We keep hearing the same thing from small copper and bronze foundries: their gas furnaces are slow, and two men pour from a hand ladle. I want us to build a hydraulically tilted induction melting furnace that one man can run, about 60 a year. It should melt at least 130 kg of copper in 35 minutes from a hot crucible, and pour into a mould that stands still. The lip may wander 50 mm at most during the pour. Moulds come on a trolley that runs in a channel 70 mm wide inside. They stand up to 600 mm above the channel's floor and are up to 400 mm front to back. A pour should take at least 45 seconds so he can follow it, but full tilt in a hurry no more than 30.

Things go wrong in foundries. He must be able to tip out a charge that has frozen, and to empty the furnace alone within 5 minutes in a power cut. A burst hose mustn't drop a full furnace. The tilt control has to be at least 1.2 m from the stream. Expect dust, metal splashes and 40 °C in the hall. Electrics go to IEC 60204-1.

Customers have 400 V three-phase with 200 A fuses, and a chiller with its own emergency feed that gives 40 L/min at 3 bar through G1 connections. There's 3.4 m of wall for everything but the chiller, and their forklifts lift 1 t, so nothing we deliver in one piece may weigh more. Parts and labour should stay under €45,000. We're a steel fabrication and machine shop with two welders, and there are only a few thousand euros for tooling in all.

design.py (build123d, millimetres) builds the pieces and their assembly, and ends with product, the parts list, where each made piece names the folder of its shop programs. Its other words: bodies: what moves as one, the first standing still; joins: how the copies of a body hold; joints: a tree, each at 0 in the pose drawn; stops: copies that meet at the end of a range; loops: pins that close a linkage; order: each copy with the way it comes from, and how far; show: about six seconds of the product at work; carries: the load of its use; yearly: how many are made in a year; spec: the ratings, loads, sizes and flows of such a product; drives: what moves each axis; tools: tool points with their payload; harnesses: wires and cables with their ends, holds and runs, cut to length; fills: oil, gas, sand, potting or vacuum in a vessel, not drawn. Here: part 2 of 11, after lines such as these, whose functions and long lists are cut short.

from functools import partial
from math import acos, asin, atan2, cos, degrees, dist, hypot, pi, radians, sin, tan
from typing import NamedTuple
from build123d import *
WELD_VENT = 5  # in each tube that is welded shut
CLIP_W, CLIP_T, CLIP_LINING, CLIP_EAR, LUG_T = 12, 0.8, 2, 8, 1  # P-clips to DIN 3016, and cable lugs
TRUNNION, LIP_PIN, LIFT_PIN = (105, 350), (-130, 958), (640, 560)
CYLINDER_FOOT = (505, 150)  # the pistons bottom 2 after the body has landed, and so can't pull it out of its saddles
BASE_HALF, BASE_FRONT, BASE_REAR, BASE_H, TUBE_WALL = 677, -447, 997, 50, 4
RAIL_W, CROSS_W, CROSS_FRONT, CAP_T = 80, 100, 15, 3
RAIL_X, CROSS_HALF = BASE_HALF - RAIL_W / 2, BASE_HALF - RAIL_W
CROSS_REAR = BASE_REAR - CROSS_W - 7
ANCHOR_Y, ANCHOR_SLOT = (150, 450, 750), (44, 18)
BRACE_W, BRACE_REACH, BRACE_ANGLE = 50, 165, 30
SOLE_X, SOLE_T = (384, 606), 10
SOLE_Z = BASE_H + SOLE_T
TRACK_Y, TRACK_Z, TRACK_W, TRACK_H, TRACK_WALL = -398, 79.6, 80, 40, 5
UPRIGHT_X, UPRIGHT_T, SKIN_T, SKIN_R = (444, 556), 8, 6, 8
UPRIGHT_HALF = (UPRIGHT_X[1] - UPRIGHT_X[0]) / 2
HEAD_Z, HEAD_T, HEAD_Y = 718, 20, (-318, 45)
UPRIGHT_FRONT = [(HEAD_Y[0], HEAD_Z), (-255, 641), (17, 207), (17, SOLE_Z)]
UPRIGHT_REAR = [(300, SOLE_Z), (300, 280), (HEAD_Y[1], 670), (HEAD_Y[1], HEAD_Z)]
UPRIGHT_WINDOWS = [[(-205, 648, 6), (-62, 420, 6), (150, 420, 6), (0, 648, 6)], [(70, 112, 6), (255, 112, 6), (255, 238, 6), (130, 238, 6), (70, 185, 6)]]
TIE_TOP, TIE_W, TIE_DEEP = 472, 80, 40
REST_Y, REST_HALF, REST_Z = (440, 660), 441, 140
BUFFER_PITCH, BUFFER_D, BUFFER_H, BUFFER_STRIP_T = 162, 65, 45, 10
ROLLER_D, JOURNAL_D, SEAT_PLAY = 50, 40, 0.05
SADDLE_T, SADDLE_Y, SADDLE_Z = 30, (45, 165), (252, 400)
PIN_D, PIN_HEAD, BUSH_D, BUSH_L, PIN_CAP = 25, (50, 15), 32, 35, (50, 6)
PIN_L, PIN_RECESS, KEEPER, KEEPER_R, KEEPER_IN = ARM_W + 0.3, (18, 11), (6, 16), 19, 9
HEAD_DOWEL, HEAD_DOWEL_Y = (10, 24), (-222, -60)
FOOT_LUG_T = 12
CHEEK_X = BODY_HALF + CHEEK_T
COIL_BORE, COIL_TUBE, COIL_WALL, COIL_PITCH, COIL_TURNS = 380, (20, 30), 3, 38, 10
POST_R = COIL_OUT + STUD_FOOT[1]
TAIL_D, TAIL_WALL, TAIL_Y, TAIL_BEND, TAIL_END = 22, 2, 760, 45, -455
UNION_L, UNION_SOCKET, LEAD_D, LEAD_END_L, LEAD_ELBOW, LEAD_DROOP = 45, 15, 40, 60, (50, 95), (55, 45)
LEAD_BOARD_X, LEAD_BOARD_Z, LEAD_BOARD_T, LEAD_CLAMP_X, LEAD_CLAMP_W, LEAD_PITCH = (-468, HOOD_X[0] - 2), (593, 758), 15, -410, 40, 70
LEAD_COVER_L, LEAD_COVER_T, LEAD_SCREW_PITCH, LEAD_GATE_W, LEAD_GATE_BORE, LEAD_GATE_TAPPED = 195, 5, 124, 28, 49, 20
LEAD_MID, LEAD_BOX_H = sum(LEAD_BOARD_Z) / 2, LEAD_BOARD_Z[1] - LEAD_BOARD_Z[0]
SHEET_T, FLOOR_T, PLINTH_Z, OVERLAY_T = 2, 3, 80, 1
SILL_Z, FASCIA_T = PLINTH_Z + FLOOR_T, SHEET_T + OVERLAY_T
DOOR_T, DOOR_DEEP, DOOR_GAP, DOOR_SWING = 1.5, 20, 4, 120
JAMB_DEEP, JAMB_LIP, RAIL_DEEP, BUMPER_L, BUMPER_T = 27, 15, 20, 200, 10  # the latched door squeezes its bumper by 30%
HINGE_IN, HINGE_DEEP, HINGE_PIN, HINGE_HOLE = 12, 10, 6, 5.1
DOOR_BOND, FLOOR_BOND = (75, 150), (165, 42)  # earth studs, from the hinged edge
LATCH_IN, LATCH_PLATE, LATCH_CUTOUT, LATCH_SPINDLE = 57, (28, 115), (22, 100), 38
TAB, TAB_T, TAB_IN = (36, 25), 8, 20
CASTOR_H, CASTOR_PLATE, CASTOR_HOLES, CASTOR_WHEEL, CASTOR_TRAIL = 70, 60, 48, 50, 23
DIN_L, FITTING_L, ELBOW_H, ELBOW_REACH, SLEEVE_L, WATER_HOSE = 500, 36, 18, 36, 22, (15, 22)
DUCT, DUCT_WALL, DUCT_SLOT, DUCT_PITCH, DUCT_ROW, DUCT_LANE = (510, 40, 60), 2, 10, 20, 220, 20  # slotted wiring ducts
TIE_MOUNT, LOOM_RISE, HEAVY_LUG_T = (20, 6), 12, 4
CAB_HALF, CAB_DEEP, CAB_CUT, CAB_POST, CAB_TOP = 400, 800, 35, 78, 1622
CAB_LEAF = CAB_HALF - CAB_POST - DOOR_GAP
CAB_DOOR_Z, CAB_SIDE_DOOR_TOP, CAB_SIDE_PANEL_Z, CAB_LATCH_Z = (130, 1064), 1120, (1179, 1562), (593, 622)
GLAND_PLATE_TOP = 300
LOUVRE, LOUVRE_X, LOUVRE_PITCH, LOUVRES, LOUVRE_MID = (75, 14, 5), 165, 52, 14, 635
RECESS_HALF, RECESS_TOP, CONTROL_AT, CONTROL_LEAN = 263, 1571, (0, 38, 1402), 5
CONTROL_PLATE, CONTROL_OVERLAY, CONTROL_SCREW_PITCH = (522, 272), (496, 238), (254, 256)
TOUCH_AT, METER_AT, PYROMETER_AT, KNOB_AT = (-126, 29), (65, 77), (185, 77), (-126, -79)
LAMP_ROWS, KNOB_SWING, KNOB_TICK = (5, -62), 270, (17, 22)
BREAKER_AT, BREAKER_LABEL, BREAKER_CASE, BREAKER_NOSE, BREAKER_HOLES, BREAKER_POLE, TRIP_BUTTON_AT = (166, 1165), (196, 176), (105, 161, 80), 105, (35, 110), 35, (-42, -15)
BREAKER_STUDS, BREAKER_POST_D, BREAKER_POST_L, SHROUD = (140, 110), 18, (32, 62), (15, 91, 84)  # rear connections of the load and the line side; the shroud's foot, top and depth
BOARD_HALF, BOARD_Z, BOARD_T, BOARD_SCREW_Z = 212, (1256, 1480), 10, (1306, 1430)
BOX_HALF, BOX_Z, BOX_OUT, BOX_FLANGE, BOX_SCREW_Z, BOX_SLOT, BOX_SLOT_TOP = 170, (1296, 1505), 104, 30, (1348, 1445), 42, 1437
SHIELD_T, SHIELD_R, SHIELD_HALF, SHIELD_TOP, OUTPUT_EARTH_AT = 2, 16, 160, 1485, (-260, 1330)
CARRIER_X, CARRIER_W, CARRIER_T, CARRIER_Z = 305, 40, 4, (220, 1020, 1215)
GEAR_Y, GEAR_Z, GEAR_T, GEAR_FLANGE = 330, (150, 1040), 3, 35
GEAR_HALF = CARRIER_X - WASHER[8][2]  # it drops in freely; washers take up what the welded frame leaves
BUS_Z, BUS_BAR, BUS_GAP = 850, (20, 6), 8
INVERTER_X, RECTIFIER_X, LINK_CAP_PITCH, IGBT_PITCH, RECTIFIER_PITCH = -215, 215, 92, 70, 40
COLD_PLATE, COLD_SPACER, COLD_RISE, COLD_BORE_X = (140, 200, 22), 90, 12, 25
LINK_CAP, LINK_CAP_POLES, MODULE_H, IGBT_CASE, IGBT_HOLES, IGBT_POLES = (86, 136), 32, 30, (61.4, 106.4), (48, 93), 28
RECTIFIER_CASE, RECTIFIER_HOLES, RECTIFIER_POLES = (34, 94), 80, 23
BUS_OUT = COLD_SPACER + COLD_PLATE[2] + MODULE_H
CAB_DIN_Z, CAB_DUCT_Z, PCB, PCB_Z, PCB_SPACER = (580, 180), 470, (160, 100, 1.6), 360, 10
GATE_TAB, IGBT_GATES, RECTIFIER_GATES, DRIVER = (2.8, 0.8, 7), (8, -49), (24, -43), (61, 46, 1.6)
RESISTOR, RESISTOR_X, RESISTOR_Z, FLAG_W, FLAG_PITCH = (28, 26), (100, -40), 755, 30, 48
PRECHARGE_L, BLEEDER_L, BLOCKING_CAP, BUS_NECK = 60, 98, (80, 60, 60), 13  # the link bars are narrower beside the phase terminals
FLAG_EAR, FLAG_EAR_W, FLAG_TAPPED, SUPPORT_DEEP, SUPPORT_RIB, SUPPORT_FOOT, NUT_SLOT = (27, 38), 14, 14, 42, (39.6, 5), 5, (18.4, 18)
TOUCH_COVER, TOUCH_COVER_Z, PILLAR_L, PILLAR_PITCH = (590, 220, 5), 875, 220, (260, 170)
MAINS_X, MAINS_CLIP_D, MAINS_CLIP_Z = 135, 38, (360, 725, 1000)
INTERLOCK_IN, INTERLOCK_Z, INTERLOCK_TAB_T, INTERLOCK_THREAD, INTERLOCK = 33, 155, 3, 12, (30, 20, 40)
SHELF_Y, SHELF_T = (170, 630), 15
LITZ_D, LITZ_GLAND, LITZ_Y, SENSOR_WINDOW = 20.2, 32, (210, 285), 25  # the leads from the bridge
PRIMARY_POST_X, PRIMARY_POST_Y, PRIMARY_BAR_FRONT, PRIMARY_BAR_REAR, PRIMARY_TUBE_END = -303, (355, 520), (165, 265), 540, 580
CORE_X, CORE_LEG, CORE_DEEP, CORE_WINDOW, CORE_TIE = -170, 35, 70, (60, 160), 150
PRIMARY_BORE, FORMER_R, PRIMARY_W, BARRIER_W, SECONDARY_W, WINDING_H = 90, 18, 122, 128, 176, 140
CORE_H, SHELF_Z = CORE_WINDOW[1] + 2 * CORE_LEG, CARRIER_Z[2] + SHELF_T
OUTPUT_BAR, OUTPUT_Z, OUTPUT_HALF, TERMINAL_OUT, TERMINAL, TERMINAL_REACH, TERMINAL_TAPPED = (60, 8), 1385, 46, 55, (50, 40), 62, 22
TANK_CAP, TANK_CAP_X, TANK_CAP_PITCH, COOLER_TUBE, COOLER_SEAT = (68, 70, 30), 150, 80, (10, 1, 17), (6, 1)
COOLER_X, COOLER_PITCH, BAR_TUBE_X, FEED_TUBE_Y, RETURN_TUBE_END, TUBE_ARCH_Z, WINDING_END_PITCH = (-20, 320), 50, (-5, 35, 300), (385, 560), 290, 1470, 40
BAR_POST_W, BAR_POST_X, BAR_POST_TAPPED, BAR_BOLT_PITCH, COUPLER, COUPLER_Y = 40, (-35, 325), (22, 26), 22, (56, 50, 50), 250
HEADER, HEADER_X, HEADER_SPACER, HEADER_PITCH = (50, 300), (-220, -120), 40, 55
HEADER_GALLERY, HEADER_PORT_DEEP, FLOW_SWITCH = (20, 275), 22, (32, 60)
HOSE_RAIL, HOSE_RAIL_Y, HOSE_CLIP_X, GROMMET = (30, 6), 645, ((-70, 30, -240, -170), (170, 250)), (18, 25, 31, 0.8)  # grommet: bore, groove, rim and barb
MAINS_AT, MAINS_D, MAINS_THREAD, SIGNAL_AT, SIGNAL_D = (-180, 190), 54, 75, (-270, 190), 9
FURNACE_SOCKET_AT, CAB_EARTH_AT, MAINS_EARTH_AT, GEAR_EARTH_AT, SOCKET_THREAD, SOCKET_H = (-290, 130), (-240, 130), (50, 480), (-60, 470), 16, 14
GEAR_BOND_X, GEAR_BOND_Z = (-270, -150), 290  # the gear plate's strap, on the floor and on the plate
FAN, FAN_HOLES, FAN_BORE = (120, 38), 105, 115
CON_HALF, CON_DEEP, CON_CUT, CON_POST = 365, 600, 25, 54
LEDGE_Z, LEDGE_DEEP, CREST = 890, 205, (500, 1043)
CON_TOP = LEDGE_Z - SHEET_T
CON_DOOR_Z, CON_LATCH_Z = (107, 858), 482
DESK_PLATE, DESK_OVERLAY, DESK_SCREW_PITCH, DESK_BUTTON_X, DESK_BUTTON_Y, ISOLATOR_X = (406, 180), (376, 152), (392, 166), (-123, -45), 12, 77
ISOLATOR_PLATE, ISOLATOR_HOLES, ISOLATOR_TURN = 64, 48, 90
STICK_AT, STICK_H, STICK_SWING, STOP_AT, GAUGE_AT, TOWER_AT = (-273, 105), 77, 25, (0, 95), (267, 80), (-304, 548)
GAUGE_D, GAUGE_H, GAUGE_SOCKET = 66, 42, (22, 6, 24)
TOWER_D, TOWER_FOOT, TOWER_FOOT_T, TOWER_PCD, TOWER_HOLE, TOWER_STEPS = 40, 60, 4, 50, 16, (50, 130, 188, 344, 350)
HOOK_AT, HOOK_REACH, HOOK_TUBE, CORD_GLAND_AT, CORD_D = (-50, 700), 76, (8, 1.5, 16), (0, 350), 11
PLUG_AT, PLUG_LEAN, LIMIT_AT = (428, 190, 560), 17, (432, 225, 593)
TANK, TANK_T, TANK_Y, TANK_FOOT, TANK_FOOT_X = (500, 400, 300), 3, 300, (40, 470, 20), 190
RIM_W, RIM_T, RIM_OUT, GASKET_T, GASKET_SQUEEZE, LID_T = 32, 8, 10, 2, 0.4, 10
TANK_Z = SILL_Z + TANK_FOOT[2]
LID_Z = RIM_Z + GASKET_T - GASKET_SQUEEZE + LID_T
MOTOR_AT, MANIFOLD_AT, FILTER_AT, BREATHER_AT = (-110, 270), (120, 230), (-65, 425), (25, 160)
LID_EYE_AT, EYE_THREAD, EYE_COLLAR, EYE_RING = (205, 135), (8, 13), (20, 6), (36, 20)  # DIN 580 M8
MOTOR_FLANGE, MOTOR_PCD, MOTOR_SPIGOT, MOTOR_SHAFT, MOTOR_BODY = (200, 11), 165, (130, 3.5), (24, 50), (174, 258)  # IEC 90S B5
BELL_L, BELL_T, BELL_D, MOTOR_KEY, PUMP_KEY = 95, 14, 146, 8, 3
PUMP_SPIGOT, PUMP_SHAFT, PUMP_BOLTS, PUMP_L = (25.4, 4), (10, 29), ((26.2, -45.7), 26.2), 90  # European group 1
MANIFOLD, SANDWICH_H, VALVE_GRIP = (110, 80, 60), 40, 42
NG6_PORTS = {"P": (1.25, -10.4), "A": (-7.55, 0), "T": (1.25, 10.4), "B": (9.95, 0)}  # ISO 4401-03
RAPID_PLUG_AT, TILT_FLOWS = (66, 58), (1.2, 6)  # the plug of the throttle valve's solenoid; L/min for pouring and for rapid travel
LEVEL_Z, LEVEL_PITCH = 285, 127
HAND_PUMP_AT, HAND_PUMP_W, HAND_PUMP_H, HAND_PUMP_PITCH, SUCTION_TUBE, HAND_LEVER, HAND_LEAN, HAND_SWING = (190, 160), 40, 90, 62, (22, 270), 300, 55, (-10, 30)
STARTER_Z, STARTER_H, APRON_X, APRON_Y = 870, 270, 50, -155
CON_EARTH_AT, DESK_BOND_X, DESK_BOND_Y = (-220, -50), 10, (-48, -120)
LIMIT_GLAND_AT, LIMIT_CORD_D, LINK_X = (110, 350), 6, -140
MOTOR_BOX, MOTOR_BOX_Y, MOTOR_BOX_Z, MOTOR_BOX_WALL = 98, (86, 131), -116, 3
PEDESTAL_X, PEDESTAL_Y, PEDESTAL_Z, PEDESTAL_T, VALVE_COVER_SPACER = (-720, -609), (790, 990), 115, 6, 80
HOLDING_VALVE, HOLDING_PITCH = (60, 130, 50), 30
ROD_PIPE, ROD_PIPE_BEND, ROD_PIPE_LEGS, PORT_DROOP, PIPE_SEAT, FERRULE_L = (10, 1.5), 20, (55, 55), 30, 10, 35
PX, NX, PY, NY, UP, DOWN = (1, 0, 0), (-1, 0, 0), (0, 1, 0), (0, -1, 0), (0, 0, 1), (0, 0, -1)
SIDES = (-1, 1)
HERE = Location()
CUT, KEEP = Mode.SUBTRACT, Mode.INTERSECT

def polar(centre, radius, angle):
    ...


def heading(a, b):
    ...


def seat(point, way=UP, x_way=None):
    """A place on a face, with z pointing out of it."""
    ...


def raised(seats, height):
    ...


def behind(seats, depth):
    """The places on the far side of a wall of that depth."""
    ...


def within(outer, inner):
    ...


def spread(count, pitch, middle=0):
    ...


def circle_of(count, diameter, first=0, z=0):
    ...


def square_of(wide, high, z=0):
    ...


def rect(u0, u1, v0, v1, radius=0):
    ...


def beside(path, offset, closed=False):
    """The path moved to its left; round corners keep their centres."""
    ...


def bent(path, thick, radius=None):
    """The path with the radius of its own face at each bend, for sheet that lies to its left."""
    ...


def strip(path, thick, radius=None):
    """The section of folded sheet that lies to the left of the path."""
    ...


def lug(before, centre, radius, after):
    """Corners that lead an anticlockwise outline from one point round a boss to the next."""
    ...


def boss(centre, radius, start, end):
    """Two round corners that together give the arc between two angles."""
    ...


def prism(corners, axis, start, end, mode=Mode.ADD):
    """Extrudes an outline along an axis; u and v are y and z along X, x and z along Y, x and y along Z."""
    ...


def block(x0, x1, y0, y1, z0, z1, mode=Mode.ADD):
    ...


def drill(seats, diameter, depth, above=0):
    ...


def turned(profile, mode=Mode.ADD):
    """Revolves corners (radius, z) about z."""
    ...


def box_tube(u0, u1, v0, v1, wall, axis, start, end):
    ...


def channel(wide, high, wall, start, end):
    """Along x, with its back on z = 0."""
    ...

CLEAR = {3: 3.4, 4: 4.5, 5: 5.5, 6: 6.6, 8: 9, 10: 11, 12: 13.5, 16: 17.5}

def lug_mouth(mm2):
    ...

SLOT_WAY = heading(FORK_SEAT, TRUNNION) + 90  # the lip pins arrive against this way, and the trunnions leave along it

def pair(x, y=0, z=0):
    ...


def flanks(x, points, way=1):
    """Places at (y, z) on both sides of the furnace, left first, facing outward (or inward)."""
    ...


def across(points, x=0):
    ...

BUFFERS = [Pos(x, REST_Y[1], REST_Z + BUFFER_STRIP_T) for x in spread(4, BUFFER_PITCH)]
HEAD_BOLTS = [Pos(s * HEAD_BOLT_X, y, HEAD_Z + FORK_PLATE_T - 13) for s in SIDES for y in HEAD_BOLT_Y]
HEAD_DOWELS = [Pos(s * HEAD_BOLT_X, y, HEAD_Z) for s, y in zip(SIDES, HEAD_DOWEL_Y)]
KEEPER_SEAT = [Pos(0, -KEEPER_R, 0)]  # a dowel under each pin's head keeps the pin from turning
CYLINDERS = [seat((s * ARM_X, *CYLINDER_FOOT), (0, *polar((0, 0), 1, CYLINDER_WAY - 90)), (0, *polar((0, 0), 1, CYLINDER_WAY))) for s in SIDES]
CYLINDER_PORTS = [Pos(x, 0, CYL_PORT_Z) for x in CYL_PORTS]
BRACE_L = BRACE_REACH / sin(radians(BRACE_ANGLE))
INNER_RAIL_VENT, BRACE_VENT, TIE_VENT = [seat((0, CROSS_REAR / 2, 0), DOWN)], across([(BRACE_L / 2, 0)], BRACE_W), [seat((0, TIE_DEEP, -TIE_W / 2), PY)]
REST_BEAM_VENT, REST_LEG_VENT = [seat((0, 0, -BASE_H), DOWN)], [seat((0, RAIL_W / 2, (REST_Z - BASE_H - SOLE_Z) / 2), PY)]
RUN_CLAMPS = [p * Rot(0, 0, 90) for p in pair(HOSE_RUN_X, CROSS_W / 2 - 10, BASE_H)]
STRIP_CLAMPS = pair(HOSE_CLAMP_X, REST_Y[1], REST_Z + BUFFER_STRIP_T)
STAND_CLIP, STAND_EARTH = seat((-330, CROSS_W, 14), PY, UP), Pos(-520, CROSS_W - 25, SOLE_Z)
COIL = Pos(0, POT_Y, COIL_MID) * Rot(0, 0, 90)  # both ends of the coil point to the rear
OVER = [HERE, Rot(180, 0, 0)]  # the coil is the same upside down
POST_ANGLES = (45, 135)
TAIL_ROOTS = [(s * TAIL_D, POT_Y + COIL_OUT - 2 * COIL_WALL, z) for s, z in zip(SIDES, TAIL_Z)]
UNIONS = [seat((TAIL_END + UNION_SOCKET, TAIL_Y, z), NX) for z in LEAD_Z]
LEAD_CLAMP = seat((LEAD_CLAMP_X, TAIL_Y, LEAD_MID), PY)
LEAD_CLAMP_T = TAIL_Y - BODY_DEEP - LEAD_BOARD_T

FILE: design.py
LEAD_GATE = seat((LEAD_BOARD_X[1] - LEAD_COVER_L + LEAD_GATE_W / 2, TAIL_Y, LEAD_MID), PY)
LEAD_GATE_SCREWS = [seat((0, s * LEAD_BOX_H / 2, LEAD_CLAMP_T - 12), (0, s, 0)) for s in SIDES]
LEAD_COVER = LEAD_CLAMP * Pos(0, 0, LEAD_CLAMP_T + LEAD_COVER_T) * OVER[1]
LEAD_COVER_SCREWS = within([LEAD_COVER.inverse() * LEAD_GATE * OVER[1]], LEAD_GATE_SCREWS)
LEAD_ELBOWS = [place * Rot(0, 0, 180 + droop) for place, droop in zip(raised(UNIONS, UNION_L), LEAD_DROOP)]
TAIL_HOLE = [COIL.inverse() * seat(TAIL_ROOTS[0], PY) * Pos(0, 0, 2 * COIL_WALL)]


def flipped(y, z, axis):
    """A flat piece and its twin on the other side, turned over about an axis in the middle plane."""
    return [HERE, Pos(0, y, z) * Rot(*(180 * a for a in axis)) * Pos(0, -y, -z)]


def grease_inlet(journal):
    """On the neck of a flanged pin, beside its journal."""
    return [seat((0, ROLLER_D / 2 - 0.5, journal[0] - CHEEK_X - 7), PY)]


def grease_outlet(journal, diameter):
    return [seat((0, -diameter / 2, sum(journal) / 2 - CHEEK_X), NY)]


def coil_studs(angle):
    """Where the stud of each turn meets the post at that angle, in the frame of the post."""
    return [seat((POST_R, 0, COIL_PITCH * (k + angle / 360 - COIL_TURNS / 2)), PX) for k in range(COIL_TURNS)]


COIL_POSTS = [[over * Rot(0, 0, angle) for over in OVER] for angle in POST_ANGLES]
STUD_SEATS = [stud for posts, angle in zip(COIL_POSTS, POST_ANGLES) for stud in within(posts, coil_studs(angle))]


# ---------------------------------------------------------------- enclosures; on a face, x runs to the right, y is the height and z points out
DIN_SCREWS = pair(DIN_L / 2 - 12, 0, 1)
BLOCK_TERMINALS = behind([Pos(x, y, 0) for x in (-9, 9, 0) for y in spread(2, 28)], 48)  # room for three contacts


class Ducts(NamedTuple):
    """A ladder of wiring ducts on a mounting plate."""
    rows: int
    middle: float

    def rungs(self):
        return [Pos(0, y, 0) for y in spread(self.rows, DUCT_ROW, self.middle)]

    def uprights(self):
        return [Pos(s * (DUCT[0] + DUCT[1]) / 2, self.middle, 0) * Rot(0, 0, 90 * s) for s in SIDES]

    def high(self):
        return (self.rows - 1) * DUCT_ROW + DUCT[1]

    def screws(self):
        return within(self.rungs(), duct_screws(DUCT[0])) + within(self.uprights(), duct_screws(self.high()))


def module_poles(pitch):
    """From the gate end: plus, minus and phase on an IGBT half bridge, but minus, plus and phase on a thyristor-diode module."""
    return [Pos(0, y, MODULE_H) for y in spread(3, pitch)]


def resistor_screws(long):
    return [Pos(s * (long / 2 + 6), s * 8, 3) for s in SIDES]


def resistor_tags(long):
    return flanks(long / 2 + 8, [(0, 16)])


def duct_screws(long):
    return pair(long / 2 - 60, 0, DUCT_WALL)


def din_terminals(side, wide, high, deep, poles):
    """The wire entries in the upper (1) or lower (-1) face of a unit on a rail."""
    return [seat((x, side * high / 2, 0.4 * deep), (0, side, 0)) for x in spread(poles, wide / poles)]


def faces_of(half, deep):
    """Front, right, rear and left."""
    return [seat((0, 0, 0), NY), seat((half, deep / 2, 0), PX), seat((0, deep, 0), PY), seat((-half, deep / 2, 0), NX)]


def corners_of(half, deep):
    """Front right, rear right, rear left and front left."""
    return [Pos(x, y, 0) * Rot(0, 0, 90 * k) for k, (x, y) in enumerate(((half, 0), (half, deep), (-half, deep), (-half, 0)))]


class Leaf(NamedTuple):
    """A door or screwed panel on a face; hand is the side of a door's latch."""
    half: float
    low: float
    high: float
    hand: int = 1
    latch: float = 0

    def outline(self, radius=0):
        return rect(-self.half, self.half, self.low, self.high, radius)

    def pivots(self, hand=None):
        """On the rails below and above, facing the door."""
        x = (hand or self.hand) * (HINGE_IN - self.half)
        return [seat((x, self.low - DOOR_GAP, -HINGE_DEEP), PY), seat((x, self.high + DOOR_GAP, -HINGE_DEEP), NY)]

    def lock(self):
        return Pos(self.hand * (self.half - LATCH_IN), self.latch, 0)

    def spindle(self):
        return self.lock() * Pos(0, LATCH_SPINDLE, 0)

    def bonds(self):
        """The earth studs on the floor and on the door."""
        return [seat((self.hand * (FLOOR_BOND[0] - self.half), SILL_Z, -FLOOR_BOND[1]), PY), seat((self.hand * (DOOR_BOND[0] - self.half), self.low + DOOR_BOND[1], -DOOR_T), DOWN)]

    def screws(self, rows=2):
        pitch = (self.high - self.low - 2 * TAB_IN) / (rows - 1)
        return [Pos(s * (self.half - TAB_IN), y, 0) * Rot(0, 0, 90 - 90 * s) for s in SIDES for y in spread(rows, pitch, (self.low + self.high) / 2)]


# ---------------------------------------------------------------- power cabinet
CAB_FACES = CAB_FRONT, CAB_RIGHT, CAB_REAR, CAB_LEFT = faces_of(CAB_HALF, CAB_DEEP)
CAB_DOOR, CAB_SIDE_DOOR = Leaf(CAB_LEAF, *CAB_DOOR_Z, 1, CAB_LATCH_Z[0]), Leaf(CAB_LEAF, CAB_DOOR_Z[0], CAB_SIDE_DOOR_TOP, -1, CAB_LATCH_Z[1])
CAB_SIDE_PANEL, CAB_BACK = Leaf(CAB_LEAF, *CAB_SIDE_PANEL_Z), Leaf(CAB_LEAF, GLAND_PLATE_TOP + DOOR_GAP, CAB_SIDE_PANEL_Z[1])
LOUVRE_SEATS = [Pos(x, y, 0) for x in spread(2, 2 * LOUVRE_X) for y in spread(LOUVRES, LOUVRE_PITCH, LOUVRE_MID)]
CAB_CASTORS = [p for y in (70, CAB_DEEP - 70) for p in pair(307, y, CASTOR_H)]
CAP_STUD = [seat((0, CAB_TOP, -12), PY)]
CAP_STUDS = within(CAB_FACES, CAP_STUD)
CONTROLS = seat(CONTROL_AT, NY) * Rot(-CONTROL_LEAN, 0, 0)
CONTROL_SCREWS = [Pos(x, y, 0) for x in spread(3, CONTROL_SCREW_PITCH[0]) for y in spread(2, CONTROL_SCREW_PITCH[1])]
TOUCH, METER, PYROMETER, KNOB = (Pos(*p, OVERLAY_T) for p in (TOUCH_AT, METER_AT, PYROMETER_AT, KNOB_AT))
KNOB_TICKS = [KNOB * Rot(0, 0, a) for a in spread(11, KNOB_SWING / 10)]
CAB_BUTTONS = [Pos(x, y, OVERLAY_T) for y in LAMP_ROWS for x in (METER_AT[0], PYROMETER_AT[0])]  # start, stop, temperature control, emergency stop
RECESS_BACK = [tuple((CONTROLS * Pos(0, s * (CONTROL_PLATE[1] / 2 + 3), -SHEET_T)).position)[1:] for s in (1, -1)]
RECESS = [(SHEET_T, RECESS_TOP), *RECESS_BACK, (SHEET_T, RECESS_BACK[1][1])]
BREAKER = CAB_FRONT * Pos(*BREAKER_AT, -SHEET_T - BREAKER_CASE[2])
BREAKER_PADS = [[seat((x, s * (BREAKER_CASE[1] / 2 - 10), -long), DOWN) for x in spread(3, BREAKER_POLE)] for s, long in zip(SIDES, BREAKER_POST_L)]  # load side, line side
BREAKER_TAPS = across([(y, BREAKER_CASE[2] / 2) for y in spread(3, 14)], BREAKER_CASE[0] / 2)
OUTPUT_BOARD_SCREWS = [p for z in BOARD_SCREW_Z for p in pair(BOARD_HALF - 12, z, BOARD_T)]
BOX_FLANGE_SCREWS = [Pos(s * x, BOX_Z[1] + BOX_FLANGE / 2 + 2, SHEET_T) for s in SIDES for x in (60, 120)]
BOX_COVER_SCREWS = flanks(BOX_HALF, [(z, BOX_OUT - 12) for z in BOX_SCREW_Z])
GEAR = seat((0, GEAR_Y, 0), NY)
GEAR_SCREWS = flanks(GEAR_HALF - GEAR_T, [(z - CARRIER_W / 2, -22) for z in CARRIER_Z[:2]], -1)
CARRIERS = [Pos(s * CARRIER_X, CAB_DEEP / 2, z) * Rot(0, 0, 90 - 90 * s) for s in SIDES for z in CARRIER_Z]
COLD_PLATES = [Pos(x, BUS_Z + COLD_RISE, BUS_OUT - MODULE_H) for x in (INVERTER_X, RECTIFIER_X)]
COLD_SCREWS = square_of(COLD_PLATE[0] - 24, COLD_PLATE[1] - 20)
COLD_PORTS = [seat((s * COLD_BORE_X, -COLD_PLATE[1] / 2, -COLD_PLATE[2] / 2), NY, DOWN) for s in SIDES]
COLD_PLUG = across([(COLD_PLATE[1] / 2 - 30, -COLD_PLATE[2] / 2)], COLD_PLATE[0] / 2)
IGBTS = [Pos(x, IGBT_POLES / 2 - COLD_RISE, 0) for x in spread(2, IGBT_PITCH)]
RECTIFIERS = [Pos(x, RECTIFIER_POLES / 2 - COLD_RISE, 0) for x in spread(3, RECTIFIER_PITCH)]
IGBT_SCREWS, RECTIFIER_SCREWS = square_of(*IGBT_HOLES, 6), [Pos(0, y, 6) for y in spread(2, RECTIFIER_HOLES)]
LINK_CAPS = [Pos(x, BUS_Z, 0) for x in spread(3, LINK_CAP_PITCH)]
BUS_TAPS = [(x, pitch / 2) for xs, pitch in ((spread(2, IGBT_PITCH, INVERTER_X), IGBT_POLES), (spread(3, LINK_CAP_PITCH), LINK_CAP_POLES), (spread(3, RECTIFIER_PITCH, RECTIFIER_X), RECTIFIER_POLES)) for x in xs]
BUS = GEAR * Pos(0, BUS_Z, BUS_OUT + BUS_BAR[1] / 2)
BUS_SCREWS = [BUS * Pos(x, s * y, BUS_BAR[1] / 2) for x, y in BUS_TAPS for s in SIDES]
CAB_DINS = [Pos(0, z, 0) for z in CAB_DIN_Z]
PCB_STUDS = square_of(PCB[0] - 10, PCB[1] - 10)
CAB_DUCTS = Ducts(3, CAB_DUCT_Z)
FLAGS, FLAG_BOLT = within(IGBTS, raised(module_poles(IGBT_POLES)[2:], BUS_BAR[1])), [Pos(0, FLAG_PITCH, 0)]
FLAG_PLACES, FLAG_EAR_SEAT = [flag * over for flag, over in zip(FLAGS, flipped(0, -BUS_BAR[1] / 2, PY)[::-1])], [Pos(*FLAG_EAR, 0)]  # their ears point outward
FLAG_EAR_SCREWS = [flag * Pos(s * FLAG_EAR[0], FLAG_EAR[1], 0) for flag, s in zip(FLAGS, SIDES)]
SUPPORT_SCREWS = raised(COLD_SCREWS[1::2], SUPPORT_FOOT)
RESISTORS = [Pos(x, RESISTOR_Z, 0) for x in RESISTOR_X]
RESISTOR_SCREWS = [place * screw for place, long in zip(RESISTORS, (PRECHARGE_L, BLEEDER_L)) for screw in resistor_screws(long)]
COVER_PILLARS = within([Pos(0, TOUCH_COVER_Z, 0)], square_of(*PILLAR_PITCH))
IGBT_TABS, RECTIFIER_TABS = ([Pos(x, y, MODULE_H - GATE_TAB[2]) for x in spread(count, pitch)] for count, (pitch, y) in ((4, IGBT_GATES), (2, RECTIFIER_GATES)))
DRIVER_SOCKET = seat((0, IGBT_GATES[1] + 4 - DRIVER[1], MODULE_H - GATE_TAB[2] + DRIVER[2] + 4), NY)
MAINS_CLIPS = behind([Pos(MAINS_X + MAINS_CLIP_D / 2 + CLIP_EAR, z, 0) * Rot(0, 0, 180) for z in MAINS_CLIP_Z], GEAR_T)
INTERLOCKS = [face * Pos(leaf.hand * (leaf.half - INTERLOCK_IN), INTERLOCK_Z, -JAMB_DEEP - SHEET_T) * Rot(0, 0, 90 - 90 * leaf.hand)
              for face, leaf in ((CAB_FRONT, CAB_DOOR), (CAB_RIGHT, CAB_SIDE_DOOR), (CAB_LEFT, CAB_SIDE_DOOR))]
FLOOR_MOUNTS = {"floor": (0, 400, PY), "water": (0, 620, PY), "socket tie": (200, 720, PX), "left door": (-290, 560, PY), "left": (-150, 420, NX),
                "front": (80, 280, NY), "doors": (240, 150, NY), "link": (220, 420, PY), "link middle": (245, 520, PY), "link gland": (270, 620, PY)}
CAB_MOUNTS = {  # of cable ties; the bundle runs along x
    "gear": GEAR * Pos(18 - CARRIER_X, BUS_Z, 0) * Rot(0, 0, 90), **{f"carrier {k}": seat((-CARRIER_X, y, CARRIER_Z[1] - CARRIER_W / 2), PX, NY) for k, y in enumerate((250, 110), 1)},
    "feed": GEAR * Pos(CARRIER_X - 18, BUS_Z, 0) * Rot(0, 0, 90), "feed carrier": seat((CARRIER_X, 220, CARRIER_Z[1] - CARRIER_W / 2), NX, PY),
    "fascia": seat((-200, SHEET_T, BREAKER_AT[1]), PY, UP), "trip": seat((-40, SHEET_T, BREAKER_AT[1]), PY, PX), "roof": seat((0, 200, CAB_TOP), DOWN, PY),
    **{name: CONTROLS * seat((x, y, -SHEET_T), DOWN) for name, x, y in (("knob", -165, -57), ("buttons", 20, -28), ("stop", 135, -28))},
    "header": seat((HEADER_X[1] + HEADER[0] / 2, 690, SILL_Z + HEADER_SPACER + HEADER[0] / 2), PX, UP),
    **{name: seat((x, y, SILL_Z), UP, way) for name, (x, y, way) in FLOOR_MOUNTS.items()}}
SHELF_SCREWS = [p for y in (SHELF_Y[0] + 30, SHELF_Y[1] - 30) for p in pair(CARRIER_X + 22, y, SHELF_Z)]
CARRIER_HOLES = [*across([(y, -CARRIER_W / 2) for y in spread(2, CAB_DEEP - 2 * (GEAR * GEAR_SCREWS[0]).position.Y)], CARRIER_T), *within([CARRIERS[-1].inverse()], raised(SHELF_SCREWS[1::2], -SHELF_T))]
CORE = Pos(CORE_X, CAB_DEEP / 2, SHELF_Z + CORE_H / 2)
CORE_TIES = [CORE * Pos(0, s * CORE_TIE, CORE_H / 2 + SHELF_T) for s in SIDES]
SENSOR_SCREWS = pair(36, 0, 4)
OUTPUT_Y = spread(2, 2 * OUTPUT_HALF, CAB_DEEP / 2)
TANK_CAPS = [seat((x, OUTPUT_Y[1] + OUTPUT_BAR[1] / 2, OUTPUT_Z), PY) for x in spread(4, TANK_CAP_PITCH, TANK_CAP_X)]
TANK_CAP_POLES = [Pos(0, 0, TANK_CAP[2]), Rot(180, 0, 0)]
TANK_CAP_SCREWS = within(TANK_CAPS, raised(TANK_CAP_POLES, OUTPUT_BAR[1]))
TERMINALS = [seat((CAB_HALF + TERMINAL_OUT, y - OUTPUT_BAR[1] / 2, OUTPUT_Z), PY) * Rot(0, 0, 90 - 90 * s) for s, y in zip(SIDES, OUTPUT_Y)]
TERMINAL_SCREWS = [Pos(0, y, OUTPUT_BAR[1]) for y in spread(2, 30)]
LEAD_PORT = [Pos(0, TERMINAL_REACH, 0)]
TERMINAL_ELBOWS = [seat(p.position, NY, NX) for p in within(TERMINALS, behind(LEAD_PORT, TERMINAL[1]))]
CAPACITOR_BAR_Y = OUTPUT_Y[1] + 1.5 * OUTPUT_BAR[1] + TANK_CAP[2]
BAR_POSTS = [Pos(x, y + (OUTPUT_BAR[1] + TANK_CAP[2]) / 2, SHELF_Z) for y in OUTPUT_Y for x in BAR_POST_X]
BAR_POST_HOLES = [seat((0, s * TANK_CAP[2] / 2, OUTPUT_Z - SHELF_Z + s * BAR_BOLT_PITCH / 2), (0, s, 0)) for s in SIDES]
BAR_BOLTS = raised(within(BAR_POSTS, BAR_POST_HOLES[:1]) + [BAR_POSTS[2] * BAR_POST_HOLES[1]], OUTPUT_BAR[1])  # two in the return bar, two in the feed bar, one in the capacitor bar
PRIMARY_POSTS = [Pos(PRIMARY_POST_X, y, SHELF_Z) * Rot(0, 0, -90) for y in PRIMARY_POST_Y]
PRIMARY_BAR_X = spread(2, TANK_CAP[2] + OUTPUT_BAR[1], PRIMARY_POST_X)  # the blocking bar and the primary bar, on the two sides of their posts
PRIMARY_BOLTS = [raised(within(PRIMARY_POSTS, [hole]), OUTPUT_BAR[1]) for hole in BAR_POST_HOLES]
PRIMARY_POLES = [seat((x + OUTPUT_BAR[1] / 2, y, OUTPUT_Z), PX, NY) for x, y in zip(PRIMARY_BAR_X, LITZ_Y)]
PRIMARY_LUGS = raised(PRIMARY_POLES[:1], BLOCKING_CAP[2]) + PRIMARY_POLES[1:]
BRIDGE_LUGS = within([GEAR * COLD_PLATES[0]], within(FLAGS, FLAG_BOLT)) + PRIMARY_LUGS
SHELF_HOLES = [Pos(p.position.X, p.position.Y, SHELF_Z) * Rot(0, 0, 90) for p in within(PRIMARY_LUGS, [lug_mouth(185)])]
BAR_POST_SCREWS, COUPLER_SEAT = behind(BAR_POSTS + PRIMARY_POSTS, SHELF_T), Pos(BAR_POST_X[0], COUPLER_Y, SHELF_Z)
COOLER_Y = CAPACITOR_BAR_Y + COOLER_TUBE[0] / 2 - COOLER_SEAT[1]
COOLER_Z, WINDING_TOP = spread(2, COOLER_PITCH, OUTPUT_Z), CORE.position.Z + WINDING_H / 2
RETURN_TUBE_AT, FEED_TUBE_AT = (y - (OUTPUT_BAR[1] + COOLER_TUBE[0]) / 2 for y in OUTPUT_Y)
PRIMARY_ENDS, SECONDARY_ENDS = ([[(CORE_X + x / 4, y, z) for z in (WINDING_TOP, TUBE_ARCH_Z)] for y in spread(2, WINDING_END_PITCH, CAB_DEEP / 2)] for x in (-PRIMARY_BORE - PRIMARY_W, BARRIER_W + SECONDARY_W))
COOLER = [*SECONDARY_ENDS[1], *[(SECONDARY_ENDS[1][0][0], COOLER_Y, z) for z in (TUBE_ARCH_Z, COOLER_Z[0])], *[(COOLER_X[1], COOLER_Y, z) for z in COOLER_Z],
          *[(COOLER_X[0], y, COOLER_Z[1]) for y in (COOLER_Y, SHELF_Y[1] + 10)]]
RETURN_TUBE = [*SECONDARY_ENDS[0], *[(BAR_POST_X[0], RETURN_TUBE_AT, z) for z in (TUBE_ARCH_Z, COOLER_Z[1])], *[(BAR_TUBE_X[2], y, COOLER_Z[1]) for y in (RETURN_TUBE_AT, RETURN_TUBE_END)]]

FEED_TUBE = [(BAR_TUBE_X[1], FEED_TUBE_Y[0], TUBE_ARCH_Z), *[(BAR_TUBE_X[1], FEED_TUBE_AT, z) for z in (TUBE_ARCH_Z, COOLER_Z[1])], *[(BAR_TUBE_X[2], FEED_TUBE_AT, z) for z in COOLER_Z[::-1]],
             *[(BAR_TUBE_X[0], FEED_TUBE_AT, z) for z in (COOLER_Z[0], TUBE_ARCH_Z)], (BAR_TUBE_X[0], FEED_TUBE_Y[1], TUBE_ARCH_Z)]
BLOCKING_TUBE, PRIMARY_TUBE = ([*rise, (x, y, TUBE_ARCH_Z), *[(x, at, OUTPUT_Z + (OUTPUT_BAR[0] + COOLER_TUBE[0]) / 2) for at in (y, PRIMARY_TUBE_END)]]
                               for rise, x, y in zip(PRIMARY_ENDS, PRIMARY_BAR_X, (PRIMARY_BAR_FRONT[0], PRIMARY_POST_Y[0])))
COOLER_SEATS = [seat((0, CAPACITOR_BAR_Y, z), PY) for z in COOLER_Z]
TUBE_ENDS = [("Cooling tube-1", seat(COOLER[-1], PY)), ("Feed tube-1", seat(FEED_TUBE[-1], PY)), ("Blocking tube-1", seat(BLOCKING_TUBE[-1], PY)), ("Primary tube-1", seat(PRIMARY_TUBE[-1], PY)),
             ("Return tube-1", seat(RETURN_TUBE[-1], NY)), ("Feed tube-1", seat(FEED_TUBE[0], NY))]  # each takes a hose
HEADERS = [Pos(x, CAB_DEEP - SHEET_T - HEADER[1] / 2 - 2, SILL_Z + HEADER_SPACER + HEADER[0]) for x in HEADER_X]  # supply, return
HEADER_PORTS, HEADER_SCREWS = [Pos(0, y, 0) for y in spread(4, HEADER_PITCH, -15)], [Pos(s * 18, s * 120 - 15, 0) for s in SIDES]
HEADER_INLET = [seat((0, HEADER[1] / 2, -HEADER[0] / 2), PY)]
FLOW_OUTLET, FLOW_SOCKET = [Pos(0, 0, FLOW_SWITCH[1])], seat((FLOW_SWITCH[0] / 2 + 12, 0, FLOW_SWITCH[1] / 2), PX)
BRANCHES = [HEADERS[0], HEADERS[1] * FLOW_OUTLET[0]]  # each branch comes back through a flow switch of its own
MAINS_GLAND, SIGNAL_GLAND, FURNACE_SOCKET, CAB_EARTH = (Pos(*p) for p in (MAINS_AT, SIGNAL_AT, FURNACE_SOCKET_AT, CAB_EARTH_AT))
SOCKET_PINS = [*circle_of(4, 5, 45), HERE]
HOSE_RAIL_Z = CARRIER_Z[1] - CARRIER_W / 2
COOLER_CLIPS, COIL_CLIPS = ([seat((x, HOSE_RAIL_Y, HOSE_RAIL_Z), PY) for x in xs] for xs in HOSE_CLIP_X)
GROMMETS = [Pos(p.position.X, p.position.Y) for p in raised(within(COLD_PLATES, COLD_PORTS), ELBOW_H)]
MAINS_EARTH, GEAR_EARTH = Pos(*MAINS_EARTH_AT, SILL_Z) * Rot(0, 0, -90), Pos(*GEAR_EARTH_AT, SILL_Z)
GEAR_BONDS = [Pos(GEAR_BOND_X[0], GEAR_Y + LOOM_RISE, SILL_Z) * Rot(0, 0, 90), GEAR * seat((GEAR_BOND_X[1], GEAR_BOND_Z, -GEAR_T), DOWN)]
OUTPUT_EARTHS = [Pos(CARRIER_X + CARRIER_W / 2, SHELF_Y[0] / 2, CARRIER_Z[2]), CAB_RIGHT * seat((*OUTPUT_EARTH_AT, -SHEET_T), DOWN)]
FAN_SEAT = seat((0, CAB_DEEP / 2, CAB_TOP), DOWN)
FAN_SCREWS = behind(within([FAN_SEAT], square_of(FAN_HOLES, FAN_HOLES)), SHEET_T)


# ---------------------------------------------------------------- hydraulic console
SANDWICH_ENDS, RAPID_PLUG = flanks(38, [(0, SANDWICH_H / 2)]), seat((*RAPID_PLUG_AT, SANDWICH_H / 2), PY)
CON_FACES = CON_FRONT, CON_RIGHT, CON_REAR, CON_LEFT = faces_of(CON_HALF, CON_DEEP)
CON_DOOR, CON_SIDE_DOOR = (Leaf(half - CON_POST - DOOR_GAP, *CON_DOOR_Z, hand, CON_LATCH_Z) for half, hand in ((CON_HALF, 1), (CON_DEEP / 2, -1)))
CON_CASTORS = [p for y in (45, CON_DEEP - 45) for p in pair(CON_HALF - 45, y, CASTOR_H)]
DESK_PATH = [(CON_DEEP, CON_TOP), (CON_DEEP, CREST[1]), CREST, (LEDGE_DEEP, LEDGE_Z), (0, LEDGE_Z)]
DESK = Pos(0, (LEDGE_DEEP + CREST[0]) / 2, (LEDGE_Z + CREST[1]) / 2) * Rot(heading(DESK_PATH[3], CREST), 0, 0) * Pos(0, 0, SHEET_T)
DESK_SCREWS = [Pos(x, y, 0) for x in spread(3, DESK_SCREW_PITCH[0] / 2) for y in spread(2, DESK_SCREW_PITCH[1])]
DESK_BUTTONS, ISOLATOR = [Pos(x, DESK_BUTTON_Y, OVERLAY_T) for x in DESK_BUTTON_X], Pos(ISOLATOR_X, DESK_BUTTON_Y, OVERLAY_T)
ISOLATOR_SCREWS = square_of(ISOLATOR_HOLES, ISOLATOR_HOLES, 3)
STICK, LEDGE_STOP, GAUGE = (Pos(*p, LEDGE_Z) for p in (STICK_AT, STOP_AT, GAUGE_AT))
DIAL = [seat((0, -16, GAUGE_H), NY)]
TOWER, TOWER_SCREWS = Pos(*TOWER_AT, CREST[1]), circle_of(3, TOWER_PCD, 90, TOWER_FOOT_T)
TANK_MID = Pos(0, TANK_Y, 0)
TANK_BOLTS = [Pos(0, y, TANK_Z) for y in spread(2, TANK_FOOT[1] - 30, TANK_Y)]
LID_SIZE = (TANK[0] + 2 * RIM_OUT, TANK[1] + 2 * RIM_OUT)
LID_SCREWS = [Pos(x, y, LID_Z) for x in spread(3, TANK[0] / 2 - 12) for y in spread(3, TANK[1] / 2 - 12, TANK_Y) if x or y != TANK_Y]
MOTOR = seat((*MOTOR_AT, LID_Z + BELL_T), DOWN)
PUMP = seat((*MOTOR_AT, LID_Z + BELL_T - BELL_L), UP, NY)
MOTOR_BOLTS = circle_of(4, MOTOR_PCD, 45)
PUMP_SCREWS = [seat((x, s * PUMP_BOLTS[1], -14), DOWN) for x in PUMP_BOLTS[0] for s in SIDES]
PUMP_INLET, PUMP_OUTLET = [seat((-10.5, -34, -PUMP_L / 2), NY, DOWN)], [seat((-10.5, 34, -PUMP_L / 2), PY)]
VALVE_FACE = Pos(*MANIFOLD_AT, LID_Z + MANIFOLD[2])
MANIFOLD_SCREWS = square_of(MANIFOLD[0] - 22, MANIFOLD[1] - 18)
MANIFOLD_PORTS = {
    "P": seat((*NG6_PORTS["P"], -MANIFOLD[2]), DOWN), "A": seat((-MANIFOLD[0] / 2, 0, -MANIFOLD[2] / 2), NX, PY), "B": seat((MANIFOLD[0] / 2, 0, -MANIFOLD[2] / 2), PX, PY),
    "T": seat((NG6_PORTS["T"][0], MANIFOLD[1] / 2, -MANIFOLD[2] / 2), PY), "M": seat((NG6_PORTS["P"][0], -MANIFOLD[1] / 2, -MANIFOLD[2] / 2), NY)}
FILTER, FILTER_SCREWS, FILTER_INLET = Pos(*FILTER_AT, LID_Z) * Rot(0, 0, 90), pair(45, 0, 10), [seat((0, -50, 30), NY)]
BREATHER = Pos(*BREATHER_AT, LID_Z)
HAND_PUMP, HAND_PUMP_SCREWS = Pos(*HAND_PUMP_AT, LID_Z), pair(HAND_PUMP_PITCH / 2, 0, LID_T)
HAND_PUMP_PORTS = [seat((0, -HAND_PUMP_W / 2, MANIFOLD[2] / 2), NY), seat((HAND_PUMP_W / 2, 0, 55), PX)]  # outlet, and the gauge's tapping from it
LID_EYES = [TANK_MID * Pos(s * LID_EYE_AT[0], s * LID_EYE_AT[1], LID_Z) * Rot(0, 0, heading((0, 0), LID_EYE_AT)) for s in SIDES]
LEVEL, LEVEL_BOLTS = seat((0, TANK_Y - TANK[1] / 2, LEVEL_Z), NY), [Pos(0, y, 0) for y in spread(2, LEVEL_PITCH)]
DRAIN = seat((TANK[0] / 4, TANK_Y - TANK[1] / 2, TANK_Z + 22), NY)
STARTER = seat((0, CON_DEEP - JAMB_DEEP - SHEET_T - GEAR_T, STARTER_Z), NY)
CON_DUCTS = Ducts(2, 0)
CON_EARTHS = [STARTER * Pos(*CON_EARTH_AT), *[DESK * seat((DESK_BOND_X, y, -k * SHEET_T), DOWN) for k, y in enumerate(DESK_BOND_Y, 1)]]
ISOLATOR_TERMINALS = [[seat((x, s * 29, -35), (0, s, 0)) for x in spread(3, 14)] for s in SIDES]
MOTOR_GLAND = seat((MOTOR_BOX / 2, sum(MOTOR_BOX_Y) / 2, MOTOR_BOX_Z), PX)
MOTOR_TERMINALS = [MOTOR_GLAND * Pos(0, y, -60) for y in spread(4, 10)]
LINK_CLIP = Pos(LINK_X - 60, CON_DEEP - HINGE_DEEP, CON_DOOR.low - DOOR_GAP)
SILL_CLAMP = Pos(MANIFOLD_AT[0], CON_DEEP - HINGE_DEEP, CON_DOOR.low - DOOR_GAP)
CON_MOUNTS = {
    "desk": DESK * seat((-230, 40, -2 * SHEET_T), DOWN, NY), "ledge": seat((-200, 150, CON_TOP), DOWN, NY),
    **{name: STARTER * Pos(x, APRON_Y, 0) * Rot(0, 0, a) for name, x, a in (("valves", 70, 0), ("hinge", 200, 0), ("riser", 286, 90))},
    **{name: CON_RIGHT * seat((x, y, -DOOR_T), DOWN, PY) for name, x, y in (("cord", 60, 540), ("limit", 130, 450))}}
HOOK_PATH = [(0, 0, -DOOR_T), (0, 0, HOOK_REACH), (0, 32, HOOK_REACH)]
PLUG, LIMIT = Pos(*PLUG_AT) * Rot(0, 180 - PLUG_LEAN, 0), Pos(*LIMIT_AT)


# ---------------------------------------------------------------- oil lines on the stand
HOLDING = Pos(sum(PEDESTAL_X) / 2, sum(PEDESTAL_Y) / 2, PEDESTAL_Z)
HOLDING_SCREWS, VALVE_COVER_STUDS = [Pos(-18, y, HOLDING_VALVE[2]) for y in spread(2, 110)], [Pos(0, y, 0) for y in spread(2, 165)]
HOLDING_INLETS = [seat((-HOLDING_VALVE[0] / 2, y, HOLDING_VALVE[2] / 2), NX) for y in spread(2, 2 * HOLDING_PITCH)]
HOLDING_OUTLETS = across([(y, HOLDING_VALVE[2] / 2) for y in spread(4, HOLDING_PITCH)], HOLDING_VALVE[0] / 2)
CAP_PORTS, ROD_PORTS = ([cylinder * port * Rot(0, 0, -(90 + PORT_DROOP) * s) for cylinder, s in zip(CYLINDERS, SIDES)] for port in CYLINDER_PORTS)
ROD_PIPE_PATH = [(0, 0, PIPE_SEAT), (0, 0, PIPE_SEAT + ROD_PIPE_LEGS[0]), (ROD_PIPE_LEGS[1], 0, PIPE_SEAT + ROD_PIPE_LEGS[0])]


# ================================================================ pieces: furnace stand
def make_side_rail():
    with BuildPart() as part:
        box_tube(-RAIL_W / 2, RAIL_W / 2, 0, BASE_H, TUBE_WALL, "Y", BASE_FRONT, BASE_REAR)
        with BuildSketch():  # slots for M16 floor anchors
            with Locations(*[(0, y) for y in ANCHOR_Y]):
                SlotOverall(*ANCHOR_SLOT)
        extrude(amount=BASE_H, mode=CUT)
        drill([Pos(0, TRACK_Y, BASE_H)], CLEAR[16], 2 * TUBE_WALL)
    return part.part


def make_tube_cap():
    with BuildPart() as part:
        prism(rect(-RAIL_W / 2, RAIL_W / 2, -BASE_H / 2, BASE_H / 2, 1.5 * TUBE_WALL), "Z", 0, CAP_T)
    return part.part


def make_cross_member():
    with BuildPart() as part:
        box_tube(0, CROSS_W, 0, BASE_H, TUBE_WALL, "X", -CROSS_HALF, CROSS_HALF)
        drill(RUN_CLAMPS, 6, TUBE_WALL)
        drill([STAND_CLIP], 5, TUBE_WALL)
    return part.part


def make_inner_rail():
    with BuildPart() as part:
        box_tube(-RAIL_W / 2, RAIL_W / 2, 0, BASE_H, TUBE_WALL, "Y", CROSS_FRONT + CROSS_W, CROSS_REAR)
        drill(INNER_RAIL_VENT, WELD_VENT, TUBE_WALL)
    return part.part


def make_base_brace():
    """Along y from its point on the side rail to the cross member."""
    long, slope = BRACE_L, tan(radians(BRACE_ANGLE))
    with BuildPart() as part:
        box_tube(0, BRACE_W, -BASE_H / 2, BASE_H / 2, TUBE_WALL, "Y", 0, long)
        prism([(0, 0), (BRACE_W, BRACE_W / slope), (BRACE_W, long - BRACE_W * slope), (0, long)], "Z", -BASE_H, BASE_H, KEEP)
        drill(BRACE_VENT, WELD_VENT, TUBE_WALL)
    return part.part


def make_sole_plate():
    half = (SOLE_X[1] - SOLE_X[0]) / 2
    with BuildPart() as part:
        block(-half, half, CROSS_FRONT, CROSS_REAR + CROSS_W - 10, BASE_H, SOLE_Z)
    return part.part


def make_mould_track():
    """The channel in which a mould trolley runs."""
    with BuildPart() as part:
        channel(TRACK_W, TRACK_H, TRACK_WALL, -BASE_HALF, BASE_HALF)
        drill(pair(RAIL_X, 0, TRACK_WALL), CLEAR[16], TRACK_WALL)
    return part.part


def upright_skin(path):
    with BuildPart() as part:
        prism(strip(path, SKIN_T, SKIN_R), "X", -UPRIGHT_HALF, UPRIGHT_HALF)
    return part.part


def make_upright_front():
    return upright_skin(UPRIGHT_FRONT)


def make_upright_back():
    return upright_skin(UPRIGHT_REAR)


def upright_inside():
    return [c for path in (UPRIGHT_FRONT, UPRIGHT_REAR) for c in beside(bent(path, SKIN_T, SKIN_R), SKIN_T)]


def make_upright_outer_plate():
    with BuildPart() as part:
        prism(upright_inside(), "X", -UPRIGHT_T / 2, UPRIGHT_T / 2)
        split(bisect_by=Plane.XY.offset(HEAD_Z), keep=Keep.BOTTOM)
    return part.part


def make_upright_inner_plate():
    with BuildPart() as part:
        add(make_upright_outer_plate())
        for window in UPRIGHT_WINDOWS:
            prism(window, "X", -UPRIGHT_T, UPRIGHT_T, CUT)
    return part.part


def make_upright_head():
    """Drilled and reamed in the welded stand, from a jig that lies in both saddles and so gives the forks their distance from them."""
    half = UPRIGHT_HALF - UPRIGHT_T
    with BuildPart() as part:
        block(-half, half, HEAD_Y[0] + 26, HEAD_Y[1] - SKIN_T, HEAD_Z - HEAD_T, HEAD_Z)
        drill(HEAD_BOLTS, 12, 60)
        drill(HEAD_DOWELS, HEAD_DOWEL[0], HEAD_T)
    return part.part


def make_tie_bar():
    with BuildPart() as part:
        box_tube(0, TIE_DEEP, -TIE_W, 0, TUBE_WALL, "X", -UPRIGHT_X[0], UPRIGHT_X[0])
        drill(TIE_VENT, WELD_VENT, TUBE_WALL)
    return part.part


def make_saddle():
    """Takes the trunnion's roller; open to the rear and upward, where the roller lifts out."""
    r, low, high = ROLLER_D / 2 + SEAT_PLAY, SLOT_WAY - 7, SLOT_WAY + 8
    floor, roof = polar(TRUNNION, r, low - 90), polar(TRUNNION, r, high + 90)
    with BuildPart() as part:
        prism([(SADDLE_Y[0], SADDLE_Z[0]), (SADDLE_Y[1], SADDLE_Z[0]), (SADDLE_Y[1], floor[1] + (SADDLE_Y[1] - floor[0]) * tan(radians(low)), 4),
               *boss(TRUNNION, r, low - 90, high - 270), (roof[0] + (SADDLE_Z[1] - roof[1]) / tan(radians(high)), SADDLE_Z[1], 4), (SADDLE_Y[0], SADDLE_Z[1], 15)],
              "X", -SADDLE_T / 2, SADDLE_T / 2)
    return part.part


def make_rest_beam():
    with BuildPart() as part:
        box_tube(-RAIL_W / 2, RAIL_W / 2, -BASE_H, 0, TUBE_WALL, "X", -REST_HALF, REST_HALF)
        drill(REST_BEAM_VENT, WELD_VENT, TUBE_WALL)
    return part.part


def make_rest_leg():
    with BuildPart() as part:
        box_tube(-BASE_H / 2, BASE_H / 2, -RAIL_W / 2, RAIL_W / 2, TUBE_WALL, "Z", 0, REST_Z - BASE_H - SOLE_Z)
        drill(REST_LEG_VENT, WELD_VENT, TUBE_WALL)
    return part.part


def make_buffer_strip():
    with BuildPart() as part:
        block(10 - REST_HALF, REST_HALF - 10, REST_Y[1] - BUFFER_D / 2, REST_Y[1] + BUFFER_D / 2, REST_Z, REST_Z + BUFFER_STRIP_T)
        drill(BUFFERS, 10, BUFFER_STRIP_T)
        drill(STRIP_CLAMPS, 6, BUFFER_STRIP_T)
    return part.part


def make_buffer():
    with BuildPart() as part:
        turned([(0, -9), (5, -9), (5, 0), (BUFFER_D / 2, 0), (BUFFER_D / 2, BUFFER_H, 4), (0, BUFFER_H)])
    return part.part


def make_cylinder_lug():
    """Each pair is reamed in line in the welded stand."""
    low = SOLE_Z - CYLINDER_FOOT[1]
    with BuildPart() as part:
        prism([(-55, low), (75, low), *lug((75, low), (0, 0), 27, (-55, low))], "X", -FOOT_LUG_T / 2, FOOT_LUG_T / 2)
        drill(across([(0, 0)], FOOT_LUG_T / 2), PIN_D, FOOT_LUG_T)
        drill(within(across([(0, 0)], FOOT_LUG_T / 2), KEEPER_SEAT), CLEAR[KEEPER[0]], FOOT_LUG_T)
    return part.part
